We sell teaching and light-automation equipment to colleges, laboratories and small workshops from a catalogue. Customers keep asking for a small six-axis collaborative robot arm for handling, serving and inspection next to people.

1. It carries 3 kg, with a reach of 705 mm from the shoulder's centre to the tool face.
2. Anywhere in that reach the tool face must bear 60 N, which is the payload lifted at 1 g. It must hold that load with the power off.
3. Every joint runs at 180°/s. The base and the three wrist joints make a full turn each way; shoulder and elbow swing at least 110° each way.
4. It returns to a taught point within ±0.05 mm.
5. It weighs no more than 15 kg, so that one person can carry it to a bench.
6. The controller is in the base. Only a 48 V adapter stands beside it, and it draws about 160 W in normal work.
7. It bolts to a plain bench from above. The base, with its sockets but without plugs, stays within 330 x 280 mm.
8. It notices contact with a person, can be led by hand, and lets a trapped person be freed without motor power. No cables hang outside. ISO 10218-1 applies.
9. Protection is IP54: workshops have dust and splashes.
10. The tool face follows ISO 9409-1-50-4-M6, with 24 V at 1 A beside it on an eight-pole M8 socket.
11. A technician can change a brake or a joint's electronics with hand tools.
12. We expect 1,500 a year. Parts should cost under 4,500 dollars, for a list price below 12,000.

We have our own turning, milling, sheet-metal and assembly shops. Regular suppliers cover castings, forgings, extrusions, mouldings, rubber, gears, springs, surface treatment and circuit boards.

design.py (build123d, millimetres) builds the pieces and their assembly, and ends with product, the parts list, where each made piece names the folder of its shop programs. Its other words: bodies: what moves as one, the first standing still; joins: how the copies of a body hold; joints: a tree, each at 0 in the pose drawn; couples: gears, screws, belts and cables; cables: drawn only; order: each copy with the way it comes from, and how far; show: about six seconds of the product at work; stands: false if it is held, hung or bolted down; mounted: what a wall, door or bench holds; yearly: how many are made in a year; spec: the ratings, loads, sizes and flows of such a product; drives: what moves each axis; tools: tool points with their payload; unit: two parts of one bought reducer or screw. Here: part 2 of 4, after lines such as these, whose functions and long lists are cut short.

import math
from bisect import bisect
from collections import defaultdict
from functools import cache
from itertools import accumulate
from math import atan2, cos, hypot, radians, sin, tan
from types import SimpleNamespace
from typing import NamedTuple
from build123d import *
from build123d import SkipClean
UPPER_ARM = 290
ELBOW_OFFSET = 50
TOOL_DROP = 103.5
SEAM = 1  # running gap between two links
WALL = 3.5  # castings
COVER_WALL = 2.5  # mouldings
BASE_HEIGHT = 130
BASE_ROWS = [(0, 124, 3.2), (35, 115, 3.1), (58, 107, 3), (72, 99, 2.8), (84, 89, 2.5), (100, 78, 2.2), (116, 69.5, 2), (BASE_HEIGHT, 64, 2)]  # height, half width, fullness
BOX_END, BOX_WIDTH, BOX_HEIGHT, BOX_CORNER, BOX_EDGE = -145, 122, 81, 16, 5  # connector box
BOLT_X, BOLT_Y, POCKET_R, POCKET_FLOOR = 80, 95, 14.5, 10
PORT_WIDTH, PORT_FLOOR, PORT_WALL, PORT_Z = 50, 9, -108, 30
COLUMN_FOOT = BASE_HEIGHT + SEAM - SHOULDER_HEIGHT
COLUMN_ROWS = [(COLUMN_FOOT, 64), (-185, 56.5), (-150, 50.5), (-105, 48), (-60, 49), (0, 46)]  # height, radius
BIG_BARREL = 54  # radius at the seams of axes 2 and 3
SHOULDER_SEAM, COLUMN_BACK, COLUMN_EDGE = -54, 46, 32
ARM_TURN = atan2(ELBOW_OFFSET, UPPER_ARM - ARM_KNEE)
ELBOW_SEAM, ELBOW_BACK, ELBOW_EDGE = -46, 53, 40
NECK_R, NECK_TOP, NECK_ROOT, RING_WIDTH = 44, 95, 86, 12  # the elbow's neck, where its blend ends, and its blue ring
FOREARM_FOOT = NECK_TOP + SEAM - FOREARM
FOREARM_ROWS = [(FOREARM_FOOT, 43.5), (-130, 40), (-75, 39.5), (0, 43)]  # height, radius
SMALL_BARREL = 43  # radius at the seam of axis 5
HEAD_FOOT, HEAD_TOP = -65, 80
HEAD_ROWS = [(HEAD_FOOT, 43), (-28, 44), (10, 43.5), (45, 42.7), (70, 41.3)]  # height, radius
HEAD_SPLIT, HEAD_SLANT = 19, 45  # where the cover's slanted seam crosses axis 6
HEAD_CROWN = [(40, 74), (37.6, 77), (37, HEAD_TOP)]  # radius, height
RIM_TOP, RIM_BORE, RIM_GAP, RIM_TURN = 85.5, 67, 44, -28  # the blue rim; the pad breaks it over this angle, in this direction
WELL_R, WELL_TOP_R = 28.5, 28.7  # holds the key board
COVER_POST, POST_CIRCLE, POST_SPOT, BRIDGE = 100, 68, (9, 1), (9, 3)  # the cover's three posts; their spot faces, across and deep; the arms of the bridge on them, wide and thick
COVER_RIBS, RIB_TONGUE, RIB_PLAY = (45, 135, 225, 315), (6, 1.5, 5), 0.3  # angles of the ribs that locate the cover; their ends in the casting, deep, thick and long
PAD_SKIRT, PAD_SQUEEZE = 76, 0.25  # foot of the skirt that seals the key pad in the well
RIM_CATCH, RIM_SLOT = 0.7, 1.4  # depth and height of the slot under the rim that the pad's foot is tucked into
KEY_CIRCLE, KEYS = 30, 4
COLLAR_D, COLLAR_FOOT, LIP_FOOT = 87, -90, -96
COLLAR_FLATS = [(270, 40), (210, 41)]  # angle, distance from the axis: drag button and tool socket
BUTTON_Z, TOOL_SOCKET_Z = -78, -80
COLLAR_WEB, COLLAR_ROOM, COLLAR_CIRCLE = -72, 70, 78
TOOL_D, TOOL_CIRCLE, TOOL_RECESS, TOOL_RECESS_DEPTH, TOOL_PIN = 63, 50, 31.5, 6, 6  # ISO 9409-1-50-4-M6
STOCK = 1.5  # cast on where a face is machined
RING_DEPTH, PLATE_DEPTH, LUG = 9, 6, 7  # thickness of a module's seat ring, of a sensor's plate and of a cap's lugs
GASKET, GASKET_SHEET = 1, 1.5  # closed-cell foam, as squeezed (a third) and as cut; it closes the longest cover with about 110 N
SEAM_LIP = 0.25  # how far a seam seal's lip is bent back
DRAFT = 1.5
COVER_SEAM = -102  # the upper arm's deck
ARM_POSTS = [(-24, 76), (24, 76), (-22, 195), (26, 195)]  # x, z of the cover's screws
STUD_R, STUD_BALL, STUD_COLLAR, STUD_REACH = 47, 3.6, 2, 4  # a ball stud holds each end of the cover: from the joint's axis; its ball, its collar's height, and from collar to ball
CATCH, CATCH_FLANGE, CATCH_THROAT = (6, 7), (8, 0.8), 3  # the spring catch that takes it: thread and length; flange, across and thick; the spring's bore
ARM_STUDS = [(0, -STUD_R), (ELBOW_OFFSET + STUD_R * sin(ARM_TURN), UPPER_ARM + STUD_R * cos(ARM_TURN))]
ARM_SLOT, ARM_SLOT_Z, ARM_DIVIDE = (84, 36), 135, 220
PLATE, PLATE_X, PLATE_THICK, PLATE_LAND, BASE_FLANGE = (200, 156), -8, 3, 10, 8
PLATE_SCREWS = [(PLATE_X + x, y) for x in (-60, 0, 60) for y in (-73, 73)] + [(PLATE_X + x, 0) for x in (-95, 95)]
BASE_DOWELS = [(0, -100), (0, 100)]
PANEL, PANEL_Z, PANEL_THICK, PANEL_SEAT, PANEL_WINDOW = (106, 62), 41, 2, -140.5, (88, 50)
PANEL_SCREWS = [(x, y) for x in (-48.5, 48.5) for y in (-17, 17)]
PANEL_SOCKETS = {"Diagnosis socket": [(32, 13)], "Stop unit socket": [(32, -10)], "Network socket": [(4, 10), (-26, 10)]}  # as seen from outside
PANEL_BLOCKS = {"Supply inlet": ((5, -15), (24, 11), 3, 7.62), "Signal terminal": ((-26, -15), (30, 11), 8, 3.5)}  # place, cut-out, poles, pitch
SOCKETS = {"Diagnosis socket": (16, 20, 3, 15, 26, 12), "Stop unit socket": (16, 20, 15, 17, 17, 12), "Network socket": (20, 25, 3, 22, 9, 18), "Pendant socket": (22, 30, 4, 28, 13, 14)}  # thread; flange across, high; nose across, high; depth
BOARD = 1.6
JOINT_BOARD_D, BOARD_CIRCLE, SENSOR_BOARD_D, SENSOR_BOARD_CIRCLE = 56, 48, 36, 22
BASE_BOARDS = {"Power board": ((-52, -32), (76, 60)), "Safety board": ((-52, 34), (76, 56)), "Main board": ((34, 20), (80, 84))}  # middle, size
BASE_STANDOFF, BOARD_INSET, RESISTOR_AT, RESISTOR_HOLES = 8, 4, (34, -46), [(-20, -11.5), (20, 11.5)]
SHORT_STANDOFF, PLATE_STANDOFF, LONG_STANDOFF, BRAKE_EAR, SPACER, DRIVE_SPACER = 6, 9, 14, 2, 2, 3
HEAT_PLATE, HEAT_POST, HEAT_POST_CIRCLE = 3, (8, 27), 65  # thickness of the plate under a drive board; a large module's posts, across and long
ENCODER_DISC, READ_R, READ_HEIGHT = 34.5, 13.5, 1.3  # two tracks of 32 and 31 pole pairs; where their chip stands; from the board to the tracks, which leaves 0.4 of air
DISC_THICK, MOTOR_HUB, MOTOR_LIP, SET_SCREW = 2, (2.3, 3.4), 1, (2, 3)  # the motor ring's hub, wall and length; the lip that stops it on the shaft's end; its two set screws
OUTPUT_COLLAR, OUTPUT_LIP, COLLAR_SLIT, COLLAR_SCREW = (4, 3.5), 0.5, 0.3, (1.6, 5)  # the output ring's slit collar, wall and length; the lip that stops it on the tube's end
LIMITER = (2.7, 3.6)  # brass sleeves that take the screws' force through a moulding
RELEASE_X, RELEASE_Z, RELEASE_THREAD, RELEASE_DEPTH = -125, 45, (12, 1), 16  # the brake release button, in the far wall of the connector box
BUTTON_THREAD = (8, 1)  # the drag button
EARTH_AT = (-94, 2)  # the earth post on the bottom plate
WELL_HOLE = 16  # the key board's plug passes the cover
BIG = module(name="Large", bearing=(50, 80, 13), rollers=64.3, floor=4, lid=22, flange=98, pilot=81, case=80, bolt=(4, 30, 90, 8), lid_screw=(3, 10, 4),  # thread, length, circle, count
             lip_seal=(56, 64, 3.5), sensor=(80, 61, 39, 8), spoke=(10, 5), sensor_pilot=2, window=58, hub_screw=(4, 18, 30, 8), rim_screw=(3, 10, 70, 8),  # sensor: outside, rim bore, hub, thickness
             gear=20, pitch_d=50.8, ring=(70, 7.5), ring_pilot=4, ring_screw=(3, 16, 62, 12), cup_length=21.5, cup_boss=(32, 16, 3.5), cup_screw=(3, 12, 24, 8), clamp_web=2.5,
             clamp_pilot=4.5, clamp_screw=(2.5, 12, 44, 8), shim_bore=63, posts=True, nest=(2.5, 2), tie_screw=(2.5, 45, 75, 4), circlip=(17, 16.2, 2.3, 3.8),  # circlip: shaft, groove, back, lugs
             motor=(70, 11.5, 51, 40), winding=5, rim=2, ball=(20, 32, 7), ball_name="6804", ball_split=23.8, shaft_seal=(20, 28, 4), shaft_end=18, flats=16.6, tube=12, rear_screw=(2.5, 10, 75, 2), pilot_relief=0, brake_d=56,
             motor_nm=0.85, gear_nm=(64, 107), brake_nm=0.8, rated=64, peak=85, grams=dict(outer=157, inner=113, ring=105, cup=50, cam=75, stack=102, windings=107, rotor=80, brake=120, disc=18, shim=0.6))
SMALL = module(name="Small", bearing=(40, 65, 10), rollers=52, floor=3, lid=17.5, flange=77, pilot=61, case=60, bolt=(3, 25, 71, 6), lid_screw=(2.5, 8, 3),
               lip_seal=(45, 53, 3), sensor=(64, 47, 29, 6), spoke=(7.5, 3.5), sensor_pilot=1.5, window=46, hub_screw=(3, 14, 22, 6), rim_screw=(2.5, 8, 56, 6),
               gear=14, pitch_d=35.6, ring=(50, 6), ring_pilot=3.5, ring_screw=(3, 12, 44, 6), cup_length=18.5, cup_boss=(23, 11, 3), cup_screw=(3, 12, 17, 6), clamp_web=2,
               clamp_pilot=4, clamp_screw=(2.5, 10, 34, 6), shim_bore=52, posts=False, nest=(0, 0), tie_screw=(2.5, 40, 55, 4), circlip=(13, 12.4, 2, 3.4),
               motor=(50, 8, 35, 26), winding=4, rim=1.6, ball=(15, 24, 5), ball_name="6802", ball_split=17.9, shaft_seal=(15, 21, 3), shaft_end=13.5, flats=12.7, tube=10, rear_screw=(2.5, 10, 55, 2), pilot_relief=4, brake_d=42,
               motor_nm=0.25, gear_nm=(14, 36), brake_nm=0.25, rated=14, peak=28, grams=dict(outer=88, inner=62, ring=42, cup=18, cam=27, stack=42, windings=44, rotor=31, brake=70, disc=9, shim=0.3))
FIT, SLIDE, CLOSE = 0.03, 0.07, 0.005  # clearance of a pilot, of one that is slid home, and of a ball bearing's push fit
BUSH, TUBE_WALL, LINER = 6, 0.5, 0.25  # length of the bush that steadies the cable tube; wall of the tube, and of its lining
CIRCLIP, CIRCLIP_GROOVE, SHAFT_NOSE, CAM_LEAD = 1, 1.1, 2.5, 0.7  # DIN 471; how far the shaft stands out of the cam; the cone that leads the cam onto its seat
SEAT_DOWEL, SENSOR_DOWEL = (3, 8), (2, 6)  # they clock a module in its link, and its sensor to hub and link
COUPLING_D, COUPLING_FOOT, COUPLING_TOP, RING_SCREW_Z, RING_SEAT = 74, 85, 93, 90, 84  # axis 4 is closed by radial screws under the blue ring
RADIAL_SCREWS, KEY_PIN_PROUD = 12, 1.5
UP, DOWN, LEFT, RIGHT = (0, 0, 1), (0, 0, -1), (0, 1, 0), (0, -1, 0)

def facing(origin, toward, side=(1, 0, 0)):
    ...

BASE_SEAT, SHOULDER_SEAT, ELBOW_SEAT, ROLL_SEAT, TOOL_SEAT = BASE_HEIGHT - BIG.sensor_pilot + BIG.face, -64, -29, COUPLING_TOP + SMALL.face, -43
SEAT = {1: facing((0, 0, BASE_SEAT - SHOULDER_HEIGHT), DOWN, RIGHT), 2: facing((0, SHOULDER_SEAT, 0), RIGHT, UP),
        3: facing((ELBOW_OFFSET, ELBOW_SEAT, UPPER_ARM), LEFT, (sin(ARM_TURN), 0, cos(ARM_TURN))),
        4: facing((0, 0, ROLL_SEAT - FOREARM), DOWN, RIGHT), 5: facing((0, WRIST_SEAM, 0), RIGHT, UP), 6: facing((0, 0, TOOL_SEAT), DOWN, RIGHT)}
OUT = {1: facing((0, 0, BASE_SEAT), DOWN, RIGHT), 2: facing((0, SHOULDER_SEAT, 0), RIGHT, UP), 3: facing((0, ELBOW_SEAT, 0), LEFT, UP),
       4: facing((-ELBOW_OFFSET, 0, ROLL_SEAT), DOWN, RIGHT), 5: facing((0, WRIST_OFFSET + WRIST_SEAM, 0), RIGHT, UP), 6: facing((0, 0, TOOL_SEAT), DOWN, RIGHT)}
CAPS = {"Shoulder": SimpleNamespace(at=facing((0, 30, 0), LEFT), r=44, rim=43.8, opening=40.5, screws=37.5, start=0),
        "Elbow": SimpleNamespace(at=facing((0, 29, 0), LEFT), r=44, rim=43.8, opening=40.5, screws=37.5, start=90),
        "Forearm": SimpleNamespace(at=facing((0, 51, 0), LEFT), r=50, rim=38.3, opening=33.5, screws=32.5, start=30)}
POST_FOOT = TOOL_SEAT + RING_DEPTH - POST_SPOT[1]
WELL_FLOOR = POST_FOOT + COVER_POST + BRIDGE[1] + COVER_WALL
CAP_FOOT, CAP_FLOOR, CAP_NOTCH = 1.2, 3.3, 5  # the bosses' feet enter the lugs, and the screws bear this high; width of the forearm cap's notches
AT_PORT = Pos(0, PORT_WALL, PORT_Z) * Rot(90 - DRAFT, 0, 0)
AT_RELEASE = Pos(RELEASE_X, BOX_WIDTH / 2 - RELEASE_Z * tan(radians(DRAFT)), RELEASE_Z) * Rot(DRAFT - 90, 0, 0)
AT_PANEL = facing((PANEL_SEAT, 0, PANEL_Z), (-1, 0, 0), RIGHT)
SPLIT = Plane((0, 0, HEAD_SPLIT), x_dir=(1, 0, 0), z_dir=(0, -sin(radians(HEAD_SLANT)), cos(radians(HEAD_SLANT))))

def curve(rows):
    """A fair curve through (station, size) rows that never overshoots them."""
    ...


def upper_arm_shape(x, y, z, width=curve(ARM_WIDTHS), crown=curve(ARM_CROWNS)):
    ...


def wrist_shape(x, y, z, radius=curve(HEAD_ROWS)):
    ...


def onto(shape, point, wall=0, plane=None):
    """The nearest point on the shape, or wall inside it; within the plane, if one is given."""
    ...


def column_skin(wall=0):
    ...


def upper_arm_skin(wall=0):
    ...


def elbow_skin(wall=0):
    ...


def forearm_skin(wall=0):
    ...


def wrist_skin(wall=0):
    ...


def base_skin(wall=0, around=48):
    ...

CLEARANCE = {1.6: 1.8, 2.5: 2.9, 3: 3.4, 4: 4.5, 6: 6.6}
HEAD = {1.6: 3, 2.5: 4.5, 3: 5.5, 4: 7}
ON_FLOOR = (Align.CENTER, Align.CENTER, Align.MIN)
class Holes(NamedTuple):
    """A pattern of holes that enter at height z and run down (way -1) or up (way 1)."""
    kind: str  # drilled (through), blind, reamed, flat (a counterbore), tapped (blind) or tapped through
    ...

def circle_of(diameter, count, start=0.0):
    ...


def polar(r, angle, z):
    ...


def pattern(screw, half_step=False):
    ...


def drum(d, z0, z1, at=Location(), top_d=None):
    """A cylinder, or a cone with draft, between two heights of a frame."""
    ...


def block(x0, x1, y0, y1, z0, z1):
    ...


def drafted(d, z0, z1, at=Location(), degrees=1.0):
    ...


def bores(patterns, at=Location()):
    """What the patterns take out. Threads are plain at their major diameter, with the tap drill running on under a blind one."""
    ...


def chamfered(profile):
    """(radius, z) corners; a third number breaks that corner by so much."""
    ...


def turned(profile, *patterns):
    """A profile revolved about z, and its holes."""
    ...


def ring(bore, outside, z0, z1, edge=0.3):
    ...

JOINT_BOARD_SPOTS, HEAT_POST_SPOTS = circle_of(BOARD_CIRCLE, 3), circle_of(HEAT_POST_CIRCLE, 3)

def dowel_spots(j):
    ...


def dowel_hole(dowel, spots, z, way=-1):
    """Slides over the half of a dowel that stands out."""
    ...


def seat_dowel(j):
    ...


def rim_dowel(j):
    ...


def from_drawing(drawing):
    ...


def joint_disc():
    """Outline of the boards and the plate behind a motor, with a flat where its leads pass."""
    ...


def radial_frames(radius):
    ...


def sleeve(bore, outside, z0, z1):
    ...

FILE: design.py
def flatted_bore(j, z0, z1):
    """Fits an end of the rotor shaft, with its two flats."""
    with BuildPart() as bore:
        with BuildSketch(Plane.XY.offset(z0)):
            Circle(j.shaft_end / 2)
            Rectangle(2 * j.shaft_end, j.flats + FIT, mode=Mode.INTERSECT)
        extrude(amount=z1 - z0)
    return bore.part


def make_wave_generator(j):
    """The oval cam in its thin ball bearing, ordered with an H6 bore and two flats. The few tenths of its ellipse aren't drawn"""
    r, race, low, top = j.pitch_d / 2 - 1.1, j.pitch_d * 0.41, j.ring_back + 0.5, j.ring_face
    with BuildPart() as cam:
        add(turned([(0, low), (r, low, 0.4), (r, top, 0.6), (race + 1.2, top), (race + 1.2, top - 1.5), (race - 1.2, top - 1.5), (race - 1.2, top), (0, top)]))
        add(flatted_bore(j, low, top), mode=Mode.SUBTRACT)
        chamfer(cam.faces().sort_by(Axis.Z)[0].inner_wires()[0].edges(), 0.15)
    return cam.part


def make_circlip(j):
    """DIN 471, sprung into its groove. It thins toward its lugs."""
    _, groove, back, lug = j.circlip
    inner, hole = groove / 2, 1.7
    with BuildPart() as clip:
        with BuildSketch(Plane.XY.offset(j.ring_face)):
            with Locations((0.2 * back, 0)):
                Circle(inner + 0.8 * back)
            Rectangle(inner + lug, 6 * hole, align=(Align.MAX, Align.CENTER))
            Circle(inner + lug, mode=Mode.INTERSECT)
            Circle(inner, mode=Mode.SUBTRACT)
            Rectangle(groove + lug, 2 * hole, align=(Align.MAX, Align.CENTER), mode=Mode.SUBTRACT)
            with Locations(*((-math.sqrt((inner + lug - hole) ** 2 - (2 * hole) ** 2), side * 2 * hole) for side in (-1, 1))):
                Circle(hole / 2, mode=Mode.SUBTRACT)  # for the pliers
        extrude(amount=CIRCLIP)
    return clip.part


STATOR_SLOTS = 18


def make_stator(j):
    with BuildPart() as stack:
        add(ring(j.motor[2], j.motor[0], j.stack - j.motor[1], j.stack))
        with Locations((0, 0, j.stack - j.motor[1] / 2)):
            with PolarLocations(j.lead_r - 0.3, STATOR_SLOTS):
                Box(j.winding - 0.8, j.winding, j.motor[1], mode=Mode.SUBTRACT)
    return stack.part


def make_windings(j):
    with BuildPart() as windings:
        for z in (j.stack, j.stack - j.motor[1] - j.winding):
            add(ring(j.motor[2] + 2.6, j.motor[0] - 2 * j.rim, z, z + j.winding, 0.6))
        with Locations((0, 0, j.stack - j.motor[1] / 2)):
            with PolarLocations(j.lead_r - 0.3, STATOR_SLOTS):
                Box(j.winding - 1, j.winding - 0.2, j.motor[1] + 2)
    return windings.part


def make_rotor(j):
    outside = j.motor[2] - 1.2
    with BuildPart() as rotor:
        add(ring(j.motor[3], outside, j.stack - j.motor[1] - 2, j.stack + 2))
        with Locations((0, 0, j.stack - j.motor[1] / 2)):
            with PolarLocations(outside / 2, 20):
                Box(3, 0.5, j.motor[1] + 4, mode=Mode.SUBTRACT)  # between the magnets
    return rotor.part


def make_brake(j):
    """Friction plate, sprung armature and coil, with three ears that the standoffs clamp."""
    bore, outside, z = j.shaft_end / 2 + 2.8, j.brake_d / 2, j.tail
    with BuildPart() as brake:
        add(turned([(bore, z), (outside, z), (outside, z - 10, 0.6), (bore, z - 10), (bore, z - 4.1), (outside - 3, z - 4.1), (outside - 3, z - 1.9), (bore, z - 1.9)]))
        with Locations((0, 0, z - BRAKE_EAR)):
            with PolarLocations(BOARD_CIRCLE / 2, 3):
                with Locations((-1, 0)):
                    Box(9, 8, BRAKE_EAR - 0.2, align=ON_FLOOR)
                Cylinder(3.6, BRAKE_EAR, align=ON_FLOOR)
                with Locations((2, 0, -5)):
                    Box(11, 9, 10, mode=Mode.SUBTRACT)
                Cylinder(CLEARANCE[2.5] / 2, BRAKE_EAR, align=ON_FLOOR, mode=Mode.SUBTRACT)
    return brake.part


def make_brake_disc(j):
    """Its hub slides on the shaft's two flats, so the disc finds its own place between the brake's faces."""
    hub, outside, z = j.shaft_end / 2 + 2, min(j.brake_d / 2 - 3.5, BOARD_CIRCLE / 2 - 6), j.tail
    with BuildPart() as disc:
        add(turned([(0, z + 0.3), (hub, z + 0.3), (hub, z - 2), (outside, z - 2), (outside, z - 4), (hub, z - 4), (hub, z - 8.3), (0, z - 8.3)]))
        add(flatted_bore(j, z + 1, z - 9), mode=Mode.SUBTRACT)
    return disc.part


# The two encoder rings face opposite sides of their board. With poles 1.5 wide, a thousandth of one ring's field is left at the other's chip.
def set_screw_frames(j):
    """At the flats of the shaft's tail, z outward."""
    return [Rot(0, 0, angle) * Pos(j.flats / 2, 0, j.motor_track + DISC_THICK + 1.3) * Rot(0, 90, 0) for angle in (90, 270)]


def set_screw_thread(j):
    return j.shaft_end / 2 + MOTOR_HUB[0] - j.flats / 2


def make_motor_ring(j):
    """Its lip stops on the shaft's end, which sets the air gap and leaves the brake disc 1 mm to float. Two set screws hold it on the flats."""
    bore, hub, face, back = j.shaft_end / 2, j.shaft_end / 2 + MOTOR_HUB[0], j.motor_track, j.motor_track + DISC_THICK
    with BuildPart() as encoder:
        add(turned([(bore, back + MOTOR_HUB[1], 0.3), (hub, back + MOTOR_HUB[1]), (hub, back), (ENCODER_DISC / 2, back), (ENCODER_DISC / 2, face), (j.tube / 2 + 0.5, face), (j.tube / 2 + 0.5, j.shaft_tail), (bore, j.shaft_tail)]))
        add([drum(SET_SCREW[0], 0, set_screw_thread(j), at) for at in set_screw_frames(j)], mode=Mode.SUBTRACT)
    return encoder.part


def collar_screw_frame(j):
    """Under the head of the screw across the collar's slit."""
    return facing((j.tube / 2 + OUTPUT_COLLAR[0] / 2, 2, j.tube_tail + (OUTPUT_COLLAR[1] - COLLAR_SLIT - OUTPUT_LIP) / 2), LEFT)


def make_output_ring(j):
    """Its lip stops on the tube's end, which sets the air gap; a screw draws its slit collar shut, so it can be set to a feeler gauge and taken off again."""
    bore, collar, lip, face, back = (j.tube + FIT) / 2, j.tube / 2 + OUTPUT_COLLAR[0], j.tube / 2 - TUBE_WALL, j.output_track, j.output_track - DISC_THICK
    end, at, d = j.tube_tail - OUTPUT_LIP, collar_screw_frame(j), COLLAR_SCREW[0]
    with BuildPart() as encoder:
        add(turned([(bore, j.tube_tail), (lip, j.tube_tail), (lip, end), (collar, end), (collar, back), (ENCODER_DISC / 2, back), (ENCODER_DISC / 2, face), (bore, face, 0.3)]))
        add([block(0, collar, -COLLAR_SLIT, COLLAR_SLIT, end, back), block(0, collar, -collar, collar, back - COLLAR_SLIT, back)], mode=Mode.SUBTRACT)
        add([drum(HEAD[d] + 0.2, 0, collar, at), drum(CLEARANCE[d], 0, -at.position.Y, at), drum(d, 0, -collar, at)], mode=Mode.SUBTRACT)
    return encoder.part


# ---------------------------------------------------------------- Fasteners
def hexagon(across, z0, z1):
    with BuildPart() as prism:
        with BuildSketch(Plane.XY.offset(z0)):
            RegularPolygon(across / 2, 6, major_radius=False)
        extrude(amount=z1 - z0)
    return prism.part


def make_screw(d, length):
    """ISO 4762"""
    with BuildPart() as screw:
        add(turned([(0, -length), (d / 2, -length, 0.12 * d), (d / 2, 0), (HEAD[d] / 2, 0), (HEAD[d] / 2, d, 0.09 * d), (0, d)]))
        add(hexagon({1.6: 1.5, 2.5: 2, 3: 2.5, 4: 3}[d], 0.45 * d, d), mode=Mode.SUBTRACT)
    return screw.part


def make_set_screw():
    """ISO 4026"""
    d, length = SET_SCREW
    with BuildPart() as screw:
        add(turned([(0, -length), (d / 2, -length, 0.12 * d), (d / 2, 0), (0, 0)]))
        add(hexagon(0.9, -1.2, 0), mode=Mode.SUBTRACT)
    return screw.part


SUNK_HEAD = 6.72  # ISO 10642 M3
SEALING_WASHER, FLANGE_CORD = 0.5, 1


def countersink(at):
    return drum(SUNK_HEAD + 0.2, 0.1, (CLEARANCE[3] - SUNK_HEAD) / 2, at, CLEARANCE[3])


def make_sunk_screw(length):
    """ISO 10642 M3"""
    with BuildPart() as screw:
        add(turned([(0, -length), (1.5, -length, 0.3), (1.5, 1.5 - SUNK_HEAD / 2), (SUNK_HEAD / 2, 0), (0, 0)]))
        add(hexagon(2, -1.3, 0), mode=Mode.SUBTRACT)
    return screw.part


STANDOFF_STUD, STANDOFF_THREAD = 6, {2.5: 5, 3: 7}


def make_standoff(length, d=2.5):
    """Male and female; as wide across flats as a screw's head."""
    with BuildPart() as standoff:
        add(hexagon(HEAD[d], 0, length))
        add(drum(d, -STANDOFF_STUD, 0))
        add(drum(d, length - STANDOFF_THREAD[d], length), mode=Mode.SUBTRACT)
    return standoff.part


def make_limiter(length):
    return ring(*LIMITER, 0, length, 0.1)


def make_heat_post():
    return ring(3.2, HEAT_POST[0], 0, HEAT_POST[1], 0.2)


def make_dowel(d, length):
    """ISO 2338"""
    return turned([(0, 0), (d / 2, 0, d / 10), (d / 2, length, d / 10), (0, length)])


def make_insert():
    return turned([(1.5, -4), (2, -4), (2, 0), (1.5, 0)])


STUD_SEAT, STUD_THREAD = CATCH_FLANGE[1] + STUD_COLLAR, 3.5  # over the deck; in the insert


def make_ball_stud():
    with BuildPart() as stud:
        add([drum(3, 0, STUD_THREAD), hexagon(HEAD[3], -STUD_COLLAR, 0), drum(CATCH_THROAT - 0.4, -STUD_COLLAR, -STUD_COLLAR - STUD_REACH)])
        with Locations((0, 0, -STUD_COLLAR - STUD_REACH)):
            Sphere(STUD_BALL / 2)
    return stud.part


def make_spring_catch():
    """A threaded sleeve. Its ring spring, drawn as a ridge, lies on the back of the ball and draws the stud's collar onto the flange with 45 N"""
    (d, length), (flange, thick), bore, throat = CATCH, CATCH_FLANGE, STUD_BALL / 2 + 0.1, CATCH_THROAT / 2
    spring = thick - STUD_REACH + math.sqrt((STUD_BALL / 2) ** 2 - throat ** 2)
    with BuildPart() as catch:
        add(turned([(bore, -length), (d / 2, -length, 0.5), (d / 2, 0), (flange / 2, 0), (flange / 2, thick), (bore, thick, 0.3), (bore, spring + 1.3), (throat, spring + 0.3), (throat, spring), (bore, spring - 0.3)]))
        add(block(-flange, flange, -0.5, 0.5, thick - 0.5, thick), mode=Mode.SUBTRACT)  # for the driver
    return catch.part


def make_seam_seal(heel, tip):
    """A thin V-seal, as sold: its back is bonded to one link, and the other bends its lip back."""
    heel, tip = heel / 2, tip / 2
    return turned([(heel, 0), (tip, 0), (tip, 0.3), (heel + 0.25 * (tip - heel), 0.3), (tip, SEAM), (tip, SEAM + SEAM_LIP), (heel, 0.45)])


def make_sealing_washer():
    return sleeve(3.2, 6, 0, SEALING_WASHER)


def make_flange_seal():
    """O-ring, crushed a fifth in the collar's chamfer."""
    with BuildPart() as seal:
        Torus((COLLAR_ROOM + FLANGE_CORD) / 2, FLANGE_CORD / 2)
    return seal.part


# ---------------------------------------------------------------- Cast links. Each is its outside, less the cored room, less what is machined
def seat_thread(j):
    return Holes("tapped", j.bolt[0], pattern(j.bolt), 0, j.bolt[1] - j.lid + 1.5)


def seat_cuts(j, at, recess=0):
    """A module's seat: the pilot bore (H7) with its lead-in, the flange's threads and dowel hole, and a counterbore where the flange is sunk."""
    cuts = [drum(j.pilot, 1, -30 if j is BIG else -RING_DEPTH - 1, at), drum(j.pilot + 1.2, 0.1, -0.5, at, j.pilot), *bores([seat_thread(j), seat_dowel(j)], at)]
    return cuts + [drum(j.flange + 1.5, 0, recess, at)] * bool(recess)


def sensor_thread(j):
    return Holes("tapped through", j.rim_screw[0], pattern(j.rim_screw, True), j.face, PLATE_DEPTH + 1.5, 1)


def sensor_cuts(j, at):
    """The recess (H7) that centres a torque sensor's rim, and the rim's threads and dowel hole."""
    return [drum(j.sensor[0], j.face - j.sensor_pilot - 1, j.face, at), *bores([sensor_thread(j), rim_dowel(j)], at)]


def sensor_room(j, at, bore, start):
    """The cored bore that a module's nose turns in, and the window behind its sensor."""
    return [drum(bore, start, j.face - j.sensor_pilot, at), drum(j.window, j.face - j.sensor_pilot, j.face + PLATE_DEPTH + 3, at)]


def cap_spots(cap):
    return circle_of(2 * cap.screws, 3, cap.start)


def cap_holes(cap):
    return [Holes("flat", 5.8, cap_spots(cap), 0, CAP_FOOT), Holes("tapped through", 2.5, cap_spots(cap), 0, LUG + 0.5)]


def cap_opening(cap, top=STOCK):
    """The cored opening under a cap, with three lugs left standing."""
    with BuildPart() as opening:
        with BuildSketch(Plane(cap.at).offset(-LUG - 1)):
            Circle(cap.opening)
            with PolarLocations(cap.screws + 1, 3, cap.start):
                Circle(6, mode=Mode.SUBTRACT)
        extrude(amount=LUG + 1 + top)
    return opening.part


def cap_cuts(cap):
    return [drum(2 * cap.r, 0, 40, cap.at), *bores(cap_holes(cap), cap.at)]


def zero_mark(at, radius, z, angle=0):
    """Place of a dimple beside a seam; two in line show an axis at zero."""
    return at * Rot(0, 0, angle) * Pos(radius, 0, z) * Rot(0, 90, 0)


MARK = Holes("flat", 2, [(0, 0)], 1.5, 2.2)
MARKS = {"Base": [zero_mark(Location(), curve([r[:2] for r in BASE_ROWS])(BASE_HEIGHT - 5), BASE_HEIGHT - 5, 90)],
         "Column": [zero_mark(Location(), curve(COLUMN_ROWS)(COLUMN_FOOT + 5), COLUMN_FOOT + 5, 90), zero_mark(SEAT[2], BIG_BARREL, -14, -90)],
         "Upper arm": [zero_mark(OUT[2], BIG_BARREL, -6, -90), zero_mark(SEAT[3], BIG_BARREL, -21, 90 - math.degrees(ARM_TURN))],
         "Elbow housing": [zero_mark(OUT[3], BIG_BARREL, -14, 90), zero_mark(Pos(-ELBOW_OFFSET, 0, 0), NECK_R, NECK_TOP - RING_WIDTH - 4, 90)],
         "Forearm": [zero_mark(Location(), curve(FOREARM_ROWS)(FOREARM_FOOT + 4), FOREARM_FOOT + 4, 90), zero_mark(SEAT[5], SMALL_BARREL, -4)],
         "Wrist housing": [zero_mark(OUT[5], SMALL_BARREL, SEAM + 4, 180), zero_mark(Location(), curve(HEAD_ROWS)(HEAD_FOOT + 4), HEAD_FOOT + 4, 90)],
         "Collar": [zero_mark(Location(), COLLAR_D / 2, HEAD_FOOT - SEAM - 4, 90)]}


def mark_cuts(link):
    return [bore for at in MARKS[link] for bore in bores([MARK], at)]


def cast_link(outside, room, cuts):
    with BuildPart() as link:
        add(outside)
        add(room, mode=Mode.SUBTRACT)
        for cut in cuts:
            add(cut, mode=Mode.SUBTRACT)
    return link.part


def pocket_cutter(radius, floor, x, y):
    """A bolt pocket: a drafted slot that runs from the bolt out through the base's flank."""
    with BuildPart() as pocket:
        for z in (floor, 100):
            with BuildSketch(Plane((x, y, z), x_dir=(x, y, 0), z_dir=UP)):
                with Locations((25, 0)):
                    SlotCenterToCenter(50, 2 * (radius + (z - floor) * tan(radians(2))))
        loft()
    return pocket.part


BOLTS = [(x, y) for x in (-BOLT_X, BOLT_X) for y in (-BOLT_Y, BOLT_Y)]


def connector_box(wall=0):
    lean = BOX_HEIGHT * tan(radians(DRAFT))
    with BuildPart() as box:
        for z, back in ((0, 0), (BOX_HEIGHT - wall, lean)):
            with BuildSketch(Plane.XY.offset(z)):
                with Locations(((BOX_END + back + 2.2 * wall - 60) / 2, 0)):
                    Rectangle(-60 - BOX_END - back - 2.2 * wall, BOX_WIDTH - 2 * (back + wall))
        loft(ruled=True)
        fillet([e for e in box.edges().group_by(Axis.Z)[-1] if abs(e.center().Y) > 1], BOX_CORNER - wall)
        if not wall:
            fillet([e for e in box.faces().sort_by(Axis.X)[0].edges() if e.center().Z > 1], BOX_EDGE)
    return box.part


def port_recess(wall=0):
    with BuildPart() as recess:
        for z in (PORT_FLOOR - 3 * wall, 62):
            with BuildSketch(Plane.XY.offset(z)):
                with Locations((0, PORT_WALL + wall + (z - PORT_Z) * tan(radians(DRAFT)) - 20)):
                    RectangleRounded(PORT_WIDTH + 2 * wall + 2 * (z - PORT_FLOOR) * tan(radians(DRAFT)), 40, 3 + wall)
        loft(ruled=True)
    return recess.part


@cache
def base_outside():
    with BuildPart() as base:
        add(base_skin())
        add(connector_box())
        add([pocket_cutter(POCKET_R, POCKET_FLOOR, *bolt) for bolt in BOLTS], mode=Mode.SUBTRACT)
        add(port_recess(), mode=Mode.SUBTRACT)
    return base.part


def plate_outline(inset=0.0):
    with BuildSketch() as outline:
        with Locations((PLATE_X, 0)):
            RectangleRounded(PLATE[0] - 2 * inset, PLATE[1] - 2 * inset, 16 - inset)
    return outline.sketch

@cache
def base_room():
    with BuildPart() as room:
        add(base_skin(WALL))
        add(connector_box(WALL))
        add([pocket_cutter(POCKET_R + WALL, 0, *bolt) for bolt in BOLTS], mode=Mode.SUBTRACT)
        add(port_recess(WALL), mode=Mode.SUBTRACT)
        add(block(-200, 200, -200, 200, BASE_FLANGE, BASE_SEAT - BIG.face - PLATE_DEPTH), mode=Mode.INTERSECT)
        add(drum(BIG.window, BIG.face + PLATE_DEPTH + 1, BIG.face - 8, OUT[1]))
        extrude(Pos(0, 0, -2) * PLATE_WINDOW, BASE_FLANGE + 2)
    return room.part


PLATE_WINDOW, PLATE_RECESS = plate_outline(PLATE_LAND), plate_outline(-0.3)
PLATE_SEAT = PLATE_THICK + GASKET + 0.2
BASE_HOLES = [Holes("drilled", CLEARANCE[6], BOLTS, 0, POCKET_FLOOR, 1), Holes("reamed", 5, BASE_DOWELS, 0, 5, 1), Holes("tapped through", 3, PLATE_SCREWS, PLATE_SEAT, BASE_FLANGE - PLATE_SEAT, 1)]
PANEL_THREADS = Holes("tapped through", 3, PANEL_SCREWS, 0, 7)
PANEL_RECESS, PANEL_OPENING = RectangleRounded(PANEL[0] + 0.6, PANEL[1] + 0.6, 8.3), RectangleRounded(*PANEL_WINDOW, 7)
PORT_HOLE = Holes("drilled", SOCKETS["Pendant socket"][0] + 0.25, [(0, 0)], 0, WALL + 0.5)


def make_base():
    cuts = [*sensor_cuts(BIG, OUT[1]), extrude(PLATE_RECESS, PLATE_SEAT), *bores(BASE_HOLES), AT_PANEL * extrude(PANEL_RECESS, 10), AT_PANEL * extrude(PANEL_OPENING, -7),
            *bores([PANEL_THREADS], AT_PANEL), *bores([PORT_HOLE._replace(z=0.5, depth=WALL + 1)], AT_PORT),
            drum(RELEASE_THREAD[0], 0.5, -WALL - 0.5, AT_RELEASE), *mark_cuts("Base")]
    return cast_link(base_outside(), base_room(), cuts)


def spigot(at, length):
    """A ring that carries a module's seat out past the seam, into the next link."""
    return drum(BIG.flange, 0, -length, at)


@cache
def column_outside():
    return column_skin().fuse(spigot(SEAT[2], SHOULDER_SEAM - SHOULDER_SEAT))


@cache
def column_room():
    cap, deep = CAPS["Shoulder"], SHOULDER_SEAM - SHOULDER_SEAT + 5
    with BuildPart() as room:
        add(column_skin(WALL))
        add([drum(140, STOCK, -RING_DEPTH, SEAT[1]), drum(130, 0, -deep, SEAT[2]), drum(2 * (cap.r + WALL), -LUG, 30, cap.at)], mode=Mode.SUBTRACT)
        add([drum(BIG.pilot - 2 * STOCK, STOCK + 1, -RING_DEPTH - 1, SEAT[1]), drum(BIG.pilot - 2 * STOCK, STOCK, -deep - 1, SEAT[2]), cap_opening(cap)])
    return room.part


def make_column():
    return cast_link(column_outside(), column_room(), [*seat_cuts(BIG, SEAT[1], 2), *seat_cuts(BIG, SEAT[2]), *cap_cuts(CAPS["Shoulder"]), *mark_cuts("Column")])


AT_DECK = facing((0, COVER_SEAM, 0), RIGHT)  # its x and y are the arm's x and z
POST_SEAT = -6  # where the cover's screws bear
ELBOW_RING = 12.5  # the spigot is cored out behind the seat's threads
RIB_WIDTH, RIB_R = 17, 42.5
DECK_HOLES = [Holes("flat", 8.3, ARM_POSTS, 0, CAP_FOOT), Holes("drilled", CLEARANCE[3], ARM_POSTS, 0, -POST_SEAT), Holes("tapped through", CATCH[0], ARM_STUDS, 0, CATCH[1] + 2)]


def beyond_deck(height, to=80):
    return drum(600, height, to, AT_DECK * Pos(0, UPPER_ARM / 2))


@cache
def upper_arm_outside():
    with BuildPart() as arm:
        add(upper_arm_skin())
        add(spigot(SEAT[3], ELBOW_SEAT - ELBOW_SEAM + SEAM))
        add(beyond_deck(STOCK), mode=Mode.SUBTRACT)
        add([drum(6.6, POST_SEAT, -48, AT_DECK * Pos(*post), 9) for post in ARM_POSTS], mode=Mode.SUBTRACT)
    return arm.part


def deck_windows(top=STOCK + 0.5):
    """One for the drive of axis 3, and one to reach the cables."""
    with BuildPart() as windows:
        with BuildSketch(Plane(AT_DECK).offset(-WALL - 1)):
            with Locations((ELBOW_OFFSET, UPPER_ARM)):
                Circle((BIG.pilot + 3) / 2)
            with Locations((0, ARM_SLOT_Z)):
                SlotOverall(*ARM_SLOT, rotation=90)
        extrude(amount=WALL + 1 + top)
    return windows.solids()


@cache
def upper_arm_room():
    deep = ELBOW_SEAT - ELBOW_SEAM + SEAM + 3
    with BuildPart() as room:
        add(upper_arm_skin(WALL))
        add(beyond_deck(-WALL), mode=Mode.SUBTRACT)
        add([drum(2 * BIG_BARREL + 1, -20, 60, OUT[2]), drum(130, 0, -deep, SEAT[3]), *(drum(13.6, 0, -48, AT_DECK * Pos(*post), 16) for post in ARM_POSTS),
             drum(2 * CATCH[0] + 1, 0, -CATCH[1], AT_DECK * Pos(*ARM_STUDS[1]))], mode=Mode.SUBTRACT)
        add([drum(BIG.pilot - 2 * STOCK, STOCK, -deep - 1, SEAT[3]), drum(BIG.flange - 6, -ELBOW_RING, -deep - 1, SEAT[3]), *sensor_room(BIG, OUT[2], BIG.flange + 2.5, -10), *deck_windows()])
    return room.part


def elbow_ribs():
    """They tie the seat of axis 3 to the deck, and feed it as it freezes."""
    foot, step, head = 0.5 - ELBOW_RING, ELBOW_SEAM - ELBOW_SEAT - 2.5, COVER_SEAM - ELBOW_SEAT + 1
    with BuildPart() as rib:
        with BuildSketch(Plane.XZ):
            Polygon((RIB_R, foot), (RIB_R, head), (BIG_BARREL - 1.3, head), (BIG_BARREL - 1.3, step), (BIG.flange / 2 - 1.5, step), (BIG.flange / 2 - 1.5, foot), align=None)
        extrude(amount=RIB_WIDTH / 2, both=True)
    return [SEAT[3] * Rot(0, 0, turn) * rib.part for turn in (-90, 90)]


def make_upper_arm():
    arm = cast_link(upper_arm_outside(), upper_arm_room(), [beyond_deck(0), *sensor_cuts(BIG, OUT[2]), *seat_cuts(BIG, SEAT[3]), *bores(DECK_HOLES, AT_DECK), *mark_cuts("Upper arm")])
    with SkipClean():  # one solid, with its long faces divided at the knee
        arm = arm.fuse(*elbow_ribs())
        return arm.split(Plane.XY.offset(ARM_DIVIDE), Keep.TOP).fuse(arm.split(Plane.XY.offset(ARM_DIVIDE), Keep.BOTTOM))


AT_NECK = Pos(-ELBOW_OFFSET, 0, 0)
RING_FOOT = NECK_TOP - RING_WIDTH - 0.5
RADIAL_HOLE = Holes("drilled", CLEARANCE[3], [(0, 0)], 0, (RING_SEAT - COUPLING_D) / 2 + 0.5)


@cache
def elbow_room():
    cap = CAPS["Elbow"]
    with BuildPart() as room:
        add(elbow_skin(WALL))
        add([drum(2 * BIG_BARREL + 1, -20, BIG.face + PLATE_DEPTH, OUT[3]), drum(100, COUPLING_FOOT - 4, NECK_TOP + 1, AT_NECK), drum(2 * (cap.r + WALL), -LUG, 30, cap.at)], mode=Mode.SUBTRACT)
        add([*sensor_room(BIG, OUT[3], BIG.flange + 2, -18), drum(COUPLING_D - 6, COUPLING_FOOT - 5, NECK_TOP + 1, AT_NECK), cap_opening(cap)])
    return room.part


def key_slot():
    """Outline of the slot for the coupling's pin, in the frame of axis 4, at its floor."""
    with BuildSketch(Plane.XY.offset(ROLL_SEAT - RING_SCREW_Z + 2)) as slot:
        with Locations((COUPLING_D / 2 + KEY_PIN_PROUD - 4.2, 0)):
            SlotCenterToCenter(8, SEAT_DOWEL[0] + FIT)
    return slot.sketch


def make_elbow_housing():
    step = drum(100, RING_FOOT, NECK_TOP + 1, AT_NECK).cut(drum(RING_SEAT, RING_FOOT, NECK_TOP + 1, AT_NECK))
    radial = [cut for at in radial_frames(RING_SEAT / 2) for cut in (countersink(OUT[4] * at), *bores([RADIAL_HOLE], OUT[4] * at))]
    cuts = [*sensor_cuts(BIG, OUT[3]), drum(COUPLING_D, COUPLING_FOOT, NECK_TOP + 1, AT_NECK), OUT[4] * extrude(key_slot(), -10), step, *radial, *cap_cuts(CAPS["Elbow"]), *mark_cuts("Elbow housing")]
    return cast_link(elbow_skin(), elbow_room(), cuts)


ROLL_RECESS, TOOL_SEAT_RECESS = ROLL_SEAT - NECK_TOP - SEAM, TOOL_SEAT - HEAD_FOOT


def sunk_seat_room(at, recess):
    return [drum(SMALL.flange + 1.5 - 2 * STOCK, STOCK, recess + 1, at), drum(SMALL.pilot - 2 * STOCK, STOCK, -RING_DEPTH - 1, at)]


@cache
def forearm_room():
    cap = CAPS["Forearm"]
    with BuildPart() as room:
        add(forearm_skin(WALL))
        add([drum(110, ROLL_RECESS + 1, -RING_DEPTH, SEAT[4]), drum(130, 1, -RING_DEPTH, SEAT[5]), drum(110, -LUG, 30, cap.at)], mode=Mode.SUBTRACT)
        add([*sunk_seat_room(SEAT[4], ROLL_RECESS), drum(SMALL.pilot - 2 * STOCK, STOCK, -RING_DEPTH - 1, SEAT[5]), cap_opening(cap)])
    return room.part


def make_forearm():
    return cast_link(forearm_skin(), forearm_room(), [*seat_cuts(SMALL, SEAT[4], ROLL_RECESS + 1), *seat_cuts(SMALL, SEAT[5]), *cap_cuts(CAPS["Forearm"]), *mark_cuts("Forearm")])


@cache
def wrist_room():
    with BuildPart() as room:
        add(wrist_skin(WALL))
        add([drum(130, TOOL_SEAT_RECESS + 1, -RING_DEPTH, SEAT[6]), drum(110, 0, SMALL.face + PLATE_DEPTH, OUT[5])], mode=Mode.SUBTRACT)
        add([*sunk_seat_room(SEAT[6], TOOL_SEAT_RECESS), *sensor_room(SMALL, OUT[5], SMALL.flange + 2, 0)])
    return room.part


COVER_POSTS = circle_of(POST_CIRCLE, 3)
POST_THREADS, POST_FACES = Holes("tapped through", 3, COVER_POSTS, TOOL_SEAT, POST_FOOT - TOOL_SEAT, 1), Holes("flat", POST_SPOT[0], COVER_POSTS, POST_FOOT, POST_SPOT[1] + 1, 1)


def make_wrist_housing():
    cuts = [drum(200, 0, 60, SPLIT.location), *seat_cuts(SMALL, SEAT[6], TOOL_SEAT_RECESS + 1), *sensor_cuts(SMALL, OUT[5]), *bores([POST_FACES, POST_THREADS]), *mark_cuts("Wrist housing")]
    return cast_link(wrist_skin(), wrist_room(), cuts)


# ---------------------------------------------------------------- Mouldings. Each is its outside less its room
CAP_SKINS = {"Shoulder": column_skin, "Elbow": elbow_skin, "Forearm": forearm_skin}
LIMITER_HOLE = LIMITER[1] - 0.03


@cache
def cap_outside(name):
    cap = CAPS[name]
    with BuildPart() as outside:
        add(CAP_SKINS[name]())
        add(drafted(2 * cap.rim, GASKET, 35, cap.at), mode=Mode.INTERSECT)
        add([drum(5.1, CAP_FLOOR, 30, cap.at * Pos(*spot), 6) for spot in cap_spots(cap)], mode=Mode.SUBTRACT)
        if name == "Forearm":  # its screws stand in notches that are open to the edge
            with BuildSketch(Plane(cap.at).offset(CAP_FLOOR)):
                with PolarLocations(cap.screws, 3, cap.start):
                    Rectangle(2 * CAP_NOTCH, CAP_NOTCH, align=(Align.MIN, Align.CENTER))
            extrude(amount=20, taper=-1, mode=Mode.SUBTRACT)
    return outside.part


@cache
def cap_room(name):
    cap = CAPS[name]
    with BuildPart() as room:
        add(CAP_SKINS[name](COVER_WALL))
        add(drafted(2 * (cap.r - COVER_WALL), GASKET, 35, cap.at), mode=Mode.INTERSECT)
        add([drum(9.4, 0, 30, cap.at * Pos(*spot), 10.4) for spot in cap_spots(cap)], mode=Mode.SUBTRACT)
    return room.part


def cap_feet(cap):
    return [drum(5.6, GASKET, -CAP_FOOT, cap.at * Pos(*spot), 5.5) for spot in cap_spots(cap)]


def cap_pins(cap):
    """Each limiter's hole: a lead-in, and a straight seat."""
    seat = CAP_FLOOR - COVER_WALL
    return [drum(LIMITER_HOLE + 0.3, -CAP_FOOT, seat, at, LIMITER_HOLE).fuse(drum(LIMITER_HOLE, seat, CAP_FLOOR, at)) for at in (cap.at * Pos(*spot) for spot in cap_spots(cap))]


def make_cap(name):
    with BuildPart() as cap:
        add(cap_outside(name))
        add(cap_room(name), mode=Mode.SUBTRACT)
        add(cap_feet(CAPS[name]))
        add(cap_pins(CAPS[name]), mode=Mode.SUBTRACT)
    return cap.part


@cache
def arm_cover_outside():
    return upper_arm_skin().cut(beyond_deck(GASKET, -80))


COVER_INSERTS = [*((*post, -CAP_FOOT) for post in ARM_POSTS), *((*stud, STUD_SEAT) for stud in ARM_STUDS)]  # over the deck: for the four screws, and a stud at each end


def arm_cover_bosses(inserts=COVER_INSERTS, top=55):
    return [drafted(8, foot, top, AT_DECK * Pos(x, z), -0.6) for x, z, foot in inserts]


def arm_cover_pins():
    """The inserts' holes, cored down to the wall."""
    inside = upper_arm_skin(COVER_WALL)
    return [drafted(4, foot, 55, AT_DECK * Pos(x, z), 0.6) & inside for x, z, foot in COVER_INSERTS]


@cache
def arm_cover_room():
    return upper_arm_skin(COVER_WALL).cut(beyond_deck(GASKET, -80)).cut(*arm_cover_bosses())


def arm_cover_feet():
    return arm_cover_bosses(COVER_INSERTS[:len(ARM_POSTS)], GASKET)


def make_upper_arm_cover():
    with BuildPart() as cover:
        add(arm_cover_outside())
        add(arm_cover_room(), mode=Mode.SUBTRACT)
        add(arm_cover_feet())
        add(arm_cover_pins(), mode=Mode.SUBTRACT)
    return cover.part


def head_solid(wall, top):
    """The wrist cover's flank, or the room inside it, closed by the corners given."""
    radius = curve(HEAD_ROWS)
    with BuildPart() as solid:
        with BuildSketch(Plane.XZ):
            with BuildLine():
                flank = Spline(*[(radius(z) - wall, z) for z in (-28, -9, 10, 28, 45, 58, 70 - wall / 2)])
                Polyline(flank @ 1, *top, (0, -28), flank @ 0)
            make_face()
        revolve(axis=Axis.Z)
        split(bisect_by=SPLIT.offset(GASKET))
    return solid.part


def wrist_cover_outside():
    return head_solid(0, [*HEAD_CROWN, (WELL_TOP_R, HEAD_TOP), (WELL_R, WELL_FLOOR), (0, WELL_FLOOR)])


def cover_rib(angle, beyond=0):
    """A drafted blade from inside the casting up to the cover's crown. Its outer edge lies against the casting's wall, or so far beyond it."""
    deep, thick, long = RIB_TONGUE
    tip = HEAD_SPLIT + (SMALL_BARREL - WALL) * sin(radians(angle)) * tan(radians(HEAD_SLANT)) - long - deep / 2
    edge = min(hypot(*onto(wrist_shape, polar(SMALL_BARREL, angle, z), WALL, Plane.XY.offset(z))[:2]) for z in (tip, tip + long)) - RIB_PLAY
    with BuildPart() as rib:
        for z, lead_in in ((tip, 1), (tip + 2, 0), (HEAD_TOP, 0)):
            lean = (z - tip) * tan(radians(0.55))
            with BuildSketch(Plane.XY.offset(z)):
                with PolarLocations(edge - deep - lean, 1, angle):
                    Rectangle(deep + beyond + 2 * lean - lead_in, thick + 2 * lean, align=(Align.MIN, Align.CENTER))
        loft(ruled=True)
    return rib.part


def wrist_cover_room():
    w = COVER_WALL
    room = head_solid(w, [(HEAD_CROWN[0][0] - w + 0.3, HEAD_CROWN[0][1] - 1.2), (HEAD_CROWN[1][0] - w, HEAD_TOP - w), (WELL_TOP_R + w, HEAD_TOP - w), (WELL_R + w, WELL_FLOOR - w), (0, WELL_FLOOR - w)])
    return room.cut(*(cover_rib(angle, WALL) for angle in COVER_RIBS))


def wrist_cover_tongues():
    """The ribs' ends. They enter the casting, so a push from the side never reaches the cover's posts."""
    return [cover_rib(angle).split(SPLIT.offset(GASKET), Keep.BOTTOM) for angle in COVER_RIBS]


def wrist_cover_pins():
    return [drum(d, WELL_FLOOR - COVER_WALL, WELL_FLOOR, Pos(*spot)) for d, spot in [(WELL_HOLE, (0, 0)), *((LIMITER_HOLE, spot) for spot in JOINT_BOARD_SPOTS)]]


def make_wrist_cover():
    with BuildPart() as cover:
        add(wrist_cover_outside())
        add(wrist_cover_room(), mode=Mode.SUBTRACT)
        add(wrist_cover_tongues())
        add(wrist_cover_pins(), mode=Mode.SUBTRACT)
    return cover.part


def rim_arc(start, sweep, bore, slot=False):
    foot = [(bore / 2, HEAD_TOP + RIM_SLOT), (bore / 2 + RIM_CATCH - 0.05, HEAD_TOP + RIM_SLOT), (bore / 2 + RIM_CATCH, HEAD_TOP)] if slot else [(bore / 2, HEAD_TOP)]
    with BuildPart() as arc:
        with BuildSketch(Plane.XZ.rotated((0, 0, start))):
            Polygon(*chamfered([*foot, (HEAD_CROWN[-1][0] - 0.1, HEAD_TOP), (HEAD_CROWN[-1][0] - 0.6, RIM_TOP, 0.6), (bore / 2 + 0.15, RIM_TOP)]), align=None)
        revolve(axis=Axis.Z, revolution_arc=sweep)
    return arc.part


def make_blue_rim():
    return rim_arc(RIM_GAP / 2, 360 - RIM_GAP, RIM_BORE, slot=True)


KEY_SPOTS, KEY_PLUNGER, KEY_PAD_WALL = circle_of(KEY_CIRCLE, KEYS, 45), WELL_FLOOR + BOARD + 5.2, 1.4


def key_pad_tab_core(over=0.0):
    with BuildPart() as core:
        with BuildSketch(Plane.XZ.rotated((0, 0, 3.5 - RIM_GAP / 2 - over))):
            Polygon((RIM_BORE / 2 - 3.5, HEAD_TOP), (RIM_BORE / 2 + 1.7 + over, HEAD_TOP), (RIM_BORE / 2 + 1.4 + over, RIM_TOP - KEY_PAD_WALL + over), (RIM_BORE / 2 - 3.5, RIM_TOP - KEY_PAD_WALL + over), align=None)
        revolve(axis=Axis.Z, revolution_arc=RIM_GAP - 7 + 2 * over)
    return core.part


def make_key_pad():
    """A soft, thin lid with four raised keys over the switches; its tab fills the gap in the rim.
    Its skirt is squeezed into the cover's well, and seals it. Its foot is tucked under the rim, so it peels out by the tab to bare the cover's screws."""
    outside, thin, toe, instep = RIM_BORE / 2 - 0.15, KEY_PAD_WALL, RIM_BORE / 2 + RIM_CATCH - 0.15, HEAD_TOP + RIM_SLOT
    skirt = WELL_TOP_R + PAD_SQUEEZE
    with BuildPart() as pad:
        add(turned([(outside - 2, HEAD_TOP), (toe, HEAD_TOP), (toe - 0.05, instep), (outside, instep), (outside - 0.1, RIM_TOP), (0, RIM_TOP), (0, RIM_TOP - thin), (outside - 2.2, RIM_TOP - thin)]))
        add(rim_arc(0.5 - RIM_GAP / 2, RIM_GAP - 1, RIM_BORE - 1.5))
        add(key_pad_tab_core(), mode=Mode.SUBTRACT)
        add(turned([(skirt - thin + 0.15, PAD_SKIRT), (skirt - 0.08, PAD_SKIRT, 0.5), (skirt, HEAD_TOP), (skirt + 0.08, RIM_TOP - thin), (skirt - thin, RIM_TOP - thin)]))
        add([drum(13, RIM_TOP, RIM_TOP + 0.7, Pos(*spot), 11.6) for spot in KEY_SPOTS])
        add([drum(2.2, RIM_TOP - thin, KEY_PLUNGER, Pos(*spot), 2) for spot in KEY_SPOTS])
    return pad.part


RING_BORE = RING_SEAT - 1.8  # as moulded; it is stretched over its seat
BLUE_RING = [(RING_BORE / 2, 0), (NECK_R + 0.2, 0, 0.5), (NECK_R + 0.2, RING_WIDTH, 0.5), (RING_BORE / 2, RING_WIDTH)]


def make_blue_ring():
    return turned(BLUE_RING)


# ---------------------------------------------------------------- Collar and tool flange, in the wrist's frame
COLLAR_TOP, SENSOR_FACE = HEAD_FOOT - SEAM, TOOL_SEAT - SMALL.face
COLLAR_SCREWS = circle_of(COLLAR_CIRCLE, 6)
TOOL_PILOT, TOOL_DECK = 3, 1.5  # how far the flange's pilot and its board's deck enter the collar
FLANGE_DOWEL = circle_of(COLLAR_CIRCLE, 1, 90)
COLLAR_PORTS = [(COLLAR_FLATS[0], BUTTON_Z, *BUTTON_THREAD), (COLLAR_FLATS[1], TOOL_SOCKET_Z, 10, 1)]  # flat, height, thread, pitch


def collar():
    sensor, r = SMALL.sensor[0] / 2, COLLAR_D / 2
    profile = [(SMALL.window / 2, SENSOR_FACE, 0.4), (sensor, SENSOR_FACE), (sensor, COLLAR_TOP, 0.3), (r, COLLAR_TOP, 0.5), (r, COLLAR_FOOT, 0.3), (COLLAR_ROOM / 2, COLLAR_FOOT, 1.4 * FLANGE_CORD), (COLLAR_ROOM / 2, COLLAR_WEB), (SMALL.window / 2, COLLAR_WEB, 0.4)]
    rim, dowel = ([(-y, -x) for x, y in spots] for spots in (pattern(SMALL.rim_screw, True), dowel_spots(SMALL).rim))
    return profile, [Holes("tapped through", SMALL.rim_screw[0], rim, SENSOR_FACE, SENSOR_FACE - COLLAR_WEB), Holes("tapped", 3, COLLAR_SCREWS, COLLAR_FOOT, 7, 1),
                     dowel_hole(SENSOR_DOWEL, dowel, SENSOR_FACE)._replace(kind="drilled", depth=SENSOR_FACE - COLLAR_WEB), dowel_hole(SENSOR_DOWEL, FLANGE_DOWEL, COLLAR_FOOT, 1)]


def on_flat(flat, z):
    return Rot(0, 0, flat[0]) * Pos(flat[1], 0, z) * Rot(0, 90, 0)


def make_collar():
    with BuildPart() as piece:
        add(from_drawing(collar()))
        for flat, z, thread, _ in COLLAR_PORTS:
            add(Rot(0, 0, flat[0]) * block(flat[1], 60, -30, 30, COLLAR_FOOT, COLLAR_TOP), mode=Mode.SUBTRACT)
            add(drum(thread, 0, -8, on_flat(flat, z)), mode=Mode.SUBTRACT)
        add(mark_cuts("Collar"), mode=Mode.SUBTRACT)
    return piece.part


TOOL_BOARD_SPOTS = circle_of(SENSOR_BOARD_CIRCLE, 2)


def tool_flange():
    r, face, top, pilot = COLLAR_D / 2, -TOOL_DROP, COLLAR_FOOT + TOOL_PILOT, (COLLAR_ROOM - SLIDE) / 2
    deck = COLLAR_FOOT + TOOL_DECK
    profile = [(0, deck), (pilot - 2, deck), (pilot - 2, top, 0.3), (pilot, top, 0.4), (pilot, COLLAR_FOOT), (r, COLLAR_FOOT, 0.8), (r, LIP_FOOT, 0.8), ((TOOL_D - FIT) / 2, LIP_FOOT), ((TOOL_D - FIT) / 2, face, 0.6), (TOOL_RECESS / 2, face, 0.5), (TOOL_RECESS / 2, face + TOOL_RECESS_DEPTH), (0, face + TOOL_RECESS_DEPTH)]
    return profile, [Holes("tapped", 6, circle_of(TOOL_CIRCLE, 4, 45), face, 9, 1), Holes("reamed", TOOL_PIN, circle_of(TOOL_CIRCLE, 1, 90), face, 7, 1), Holes("drilled", CLEARANCE[3], COLLAR_SCREWS, LIP_FOOT, COLLAR_FOOT - LIP_FOOT, 1),
                     Holes("flat", 6, COLLAR_SCREWS, LIP_FOOT, 3.2, 1), Holes("tapped", 2.5, TOOL_BOARD_SPOTS, deck, 5.5),
                     Holes("reamed", SENSOR_DOWEL[0], FLANGE_DOWEL, COLLAR_FOOT, SENSOR_DOWEL[1] / 2 + 0.5)]


def make_tool_flange():
    return from_drawing(tool_flange())


def make_drag_button():
    return turned([(0, -12), (4, -12, 0.4), (4, 0), (6, 0), (6, 1.6, 0.6), (4.3, 1.6), (4.3, 1), (4, 1), (4, 2.6, 0.5), (0, 2.6)])


def make_release_button():
    """It has a contact for each channel. Its head lies below its bezel, so nothing presses it by chance"""
    r = RELEASE_THREAD[0] / 2
    return turned([(0, -RELEASE_DEPTH), (r, -RELEASE_DEPTH, 0.4), (r, 0), (r + 2, 0), (r + 2, 3.6, 0.6), (r + 0.3, 3.6), (r + 0.3, 1), (r, 1), (r, 2.6, 0.5), (0, 2.6)])


def make_tool_socket():
    """M8, eight poles, flush."""
    with BuildPart() as socket:
        add(turned([(0, -12), (5, -12, 0.4), (5, 0), (5.8, 0), (5.8, 0.6, 0.3), (4, 0.6), (4, -5), (2.9, -5), (2.9, 0), (0, 0)]))
        add(bores([Holes("drilled", 0.7, [(0, 0), *circle_of(3.6, 7)], 0, 4)]), mode=Mode.SUBTRACT)
    return socket.part


# ---------------------------------------------------------------- Sheet pieces and gaskets
def flat(sketch, thickness, *holes):
    """A sheet of that outline, with (diameter, spots) holes."""
    with BuildPart() as sheet:
        with BuildSketch():
            add(sketch)
            for d, spots in holes:
                with Locations(*spots):
                    Circle(d / 2, mode=Mode.SUBTRACT)
        extrude(amount=thickness)
    return sheet.part


def corner_spots(size, middle=(0, 0)):
    return [(middle[0] + u * (size[0] / 2 - BOARD_INSET), middle[1] + v * (size[1] / 2 - BOARD_INSET)) for u in (-1, 1) for v in (-1, 1)]


STANDOFF_SPOTS = [spot for middle, size in BASE_BOARDS.values() for spot in corner_spots(size, middle)]
RESISTOR_SPOTS = [(RESISTOR_AT[0] + x, RESISTOR_AT[1] + y) for x, y in RESISTOR_HOLES]
PLATE_HOLES = [Holes("drilled", 4.2, [*STANDOFF_SPOTS, EARTH_AT], 0, PLATE_THICK, 1), Holes("tapped through", 3, RESISTOR_SPOTS, 0, PLATE_THICK, 1)]


def make_bottom_plate():
    with BuildPart() as plate:
        add(flat(plate_outline(), PLATE_THICK))
        add(bores([*PLATE_HOLES, Holes("drilled", CLEARANCE[3], PLATE_SCREWS, 0, PLATE_THICK, 1)]), mode=Mode.SUBTRACT)
        add([countersink(facing((*spot, 0), DOWN)) for spot in PLATE_SCREWS], mode=Mode.SUBTRACT)
    return plate.part


BRIDGE_HOLES = [Holes("drilled", CLEARANCE[3], COVER_POSTS, BRIDGE[1], BRIDGE[1]), Holes("tapped through", 2.5, JOINT_BOARD_SPOTS, BRIDGE[1], BRIDGE[1])]


def cover_bridge_blank():
    with BuildSketch() as outline:
        Circle(WELL_HOLE / 2 + BRIDGE[0] / 2)
        with PolarLocations(POST_CIRCLE / 4, 3):
            SlotCenterToCenter(POST_CIRCLE / 2, BRIDGE[0])
    return flat(outline.sketch, BRIDGE[1], (WELL_HOLE, [(0, 0)]))


def make_cover_bridge():
    """It stands on three posts in the wrist housing, clear of the module, and takes the cover's screws."""
    with BuildPart() as bridge:
        add(cover_bridge_blank())
        add(bores(BRIDGE_HOLES), mode=Mode.SUBTRACT)
        add([countersink(Pos(*spot, BRIDGE[1])) for spot in COVER_POSTS], mode=Mode.SUBTRACT)
    return bridge.part


def make_connector_panel():
    outline = RectangleRounded(*PANEL, 8) - [Pos(*place) * RectangleRounded(*size, 0.5) for place, size, *_ in PANEL_BLOCKS.values()]
    return flat(outline, PANEL_THICK, (CLEARANCE[3], PANEL_SCREWS), *((SOCKETS[name][0] + 0.2, spots) for name, spots in PANEL_SOCKETS.items()))


def make_plate_gasket():
    return flat(plate_outline() - PLATE_WINDOW, GASKET_SHEET, (CLEARANCE[3], PLATE_SCREWS))


def make_panel_gasket():
    return flat(RectangleRounded(*PANEL, 8) - RectangleRounded(PANEL_WINDOW[0] - 0.6, PANEL_WINDOW[1], 7), GASKET_SHEET, (3.2, PANEL_SCREWS))


def eyed_gasket(cap):
    """A ring under the cap's rim, with an eye under each boss, so that no water gets in along a screw."""
    spots = circle_of(2 * cap.screws, 3)
    with BuildSketch() as outline:
        Circle(cap.rim)
        Circle(cap.rim - 3.1, mode=Mode.SUBTRACT)
        with Locations(*spots):
            Circle(4.8)
        fillet([v for v in outline.vertices() if any(abs(math.dist((v.X, v.Y), spot) - 4.8) < 0.01 for spot in spots) and hypot(v.X, v.Y) > cap.rim - 3.2], 1)
    return flat(outline.sketch, GASKET_SHEET, (5.6, spots))


def make_cap_gasket():
    return eyed_gasket(CAPS["Shoulder"])


def make_forearm_gasket():
    return eyed_gasket(CAPS["Forearm"])


def make_wrist_gasket():
    return flat(Pos(0, -1.5) * (Ellipse(43, 60.2) - Ellipse(39.7, 56.2)), GASKET_SHEET)


def deck_outline(inset):
    rim = arm_cover_outside().faces().filter_by(GeomType.PLANE)[0].outer_wire()
    points = [onto(upper_arm_shape, rim @ (k / 80), inset, Plane(AT_DECK)) for k in range(80)]
    return Face(Wire([Edge.make_spline([(x, z) for x, _, z in points], periodic=True)]))


def make_arm_gasket():
    return flat(deck_outline(0.4) - deck_outline(3.7), GASKET_SHEET)

# ---------------------------------------------------------------- Bare boards and electrical fittings
DRIVE_HOLE, ENCODER_HOLE, SENSOR_HOLE = 17, 14, 11


def make_drive_board():
    """It lies face down in its module."""
    return flat(joint_disc().mirror(Plane.XZ), BOARD, (DRIVE_HOLE, [(0, 0)]), (2.7, JOINT_BOARD_SPOTS))


def make_encoder_board():
    return flat(joint_disc(), BOARD, (ENCODER_HOLE, [(0, 0)]), (2.7, JOINT_BOARD_SPOTS))


def make_key_board():
    return flat(Circle(JOINT_BOARD_D / 2), BOARD, (2.7, JOINT_BOARD_SPOTS))


def make_sensor_board():
    return flat(Circle(SENSOR_BOARD_D / 2), BOARD, (SENSOR_HOLE, [(0, 0)]), (2.7, TOOL_BOARD_SPOTS))


TOOL_BOARD_D = 46


def make_tool_board():
    return flat(Circle(TOOL_BOARD_D / 2), BOARD, (2.7, TOOL_BOARD_SPOTS))


def make_base_board(name):
    size = BASE_BOARDS[name][1]
    return flat(RectangleRounded(*size, 3), BOARD, (3.2, corner_spots(size)))
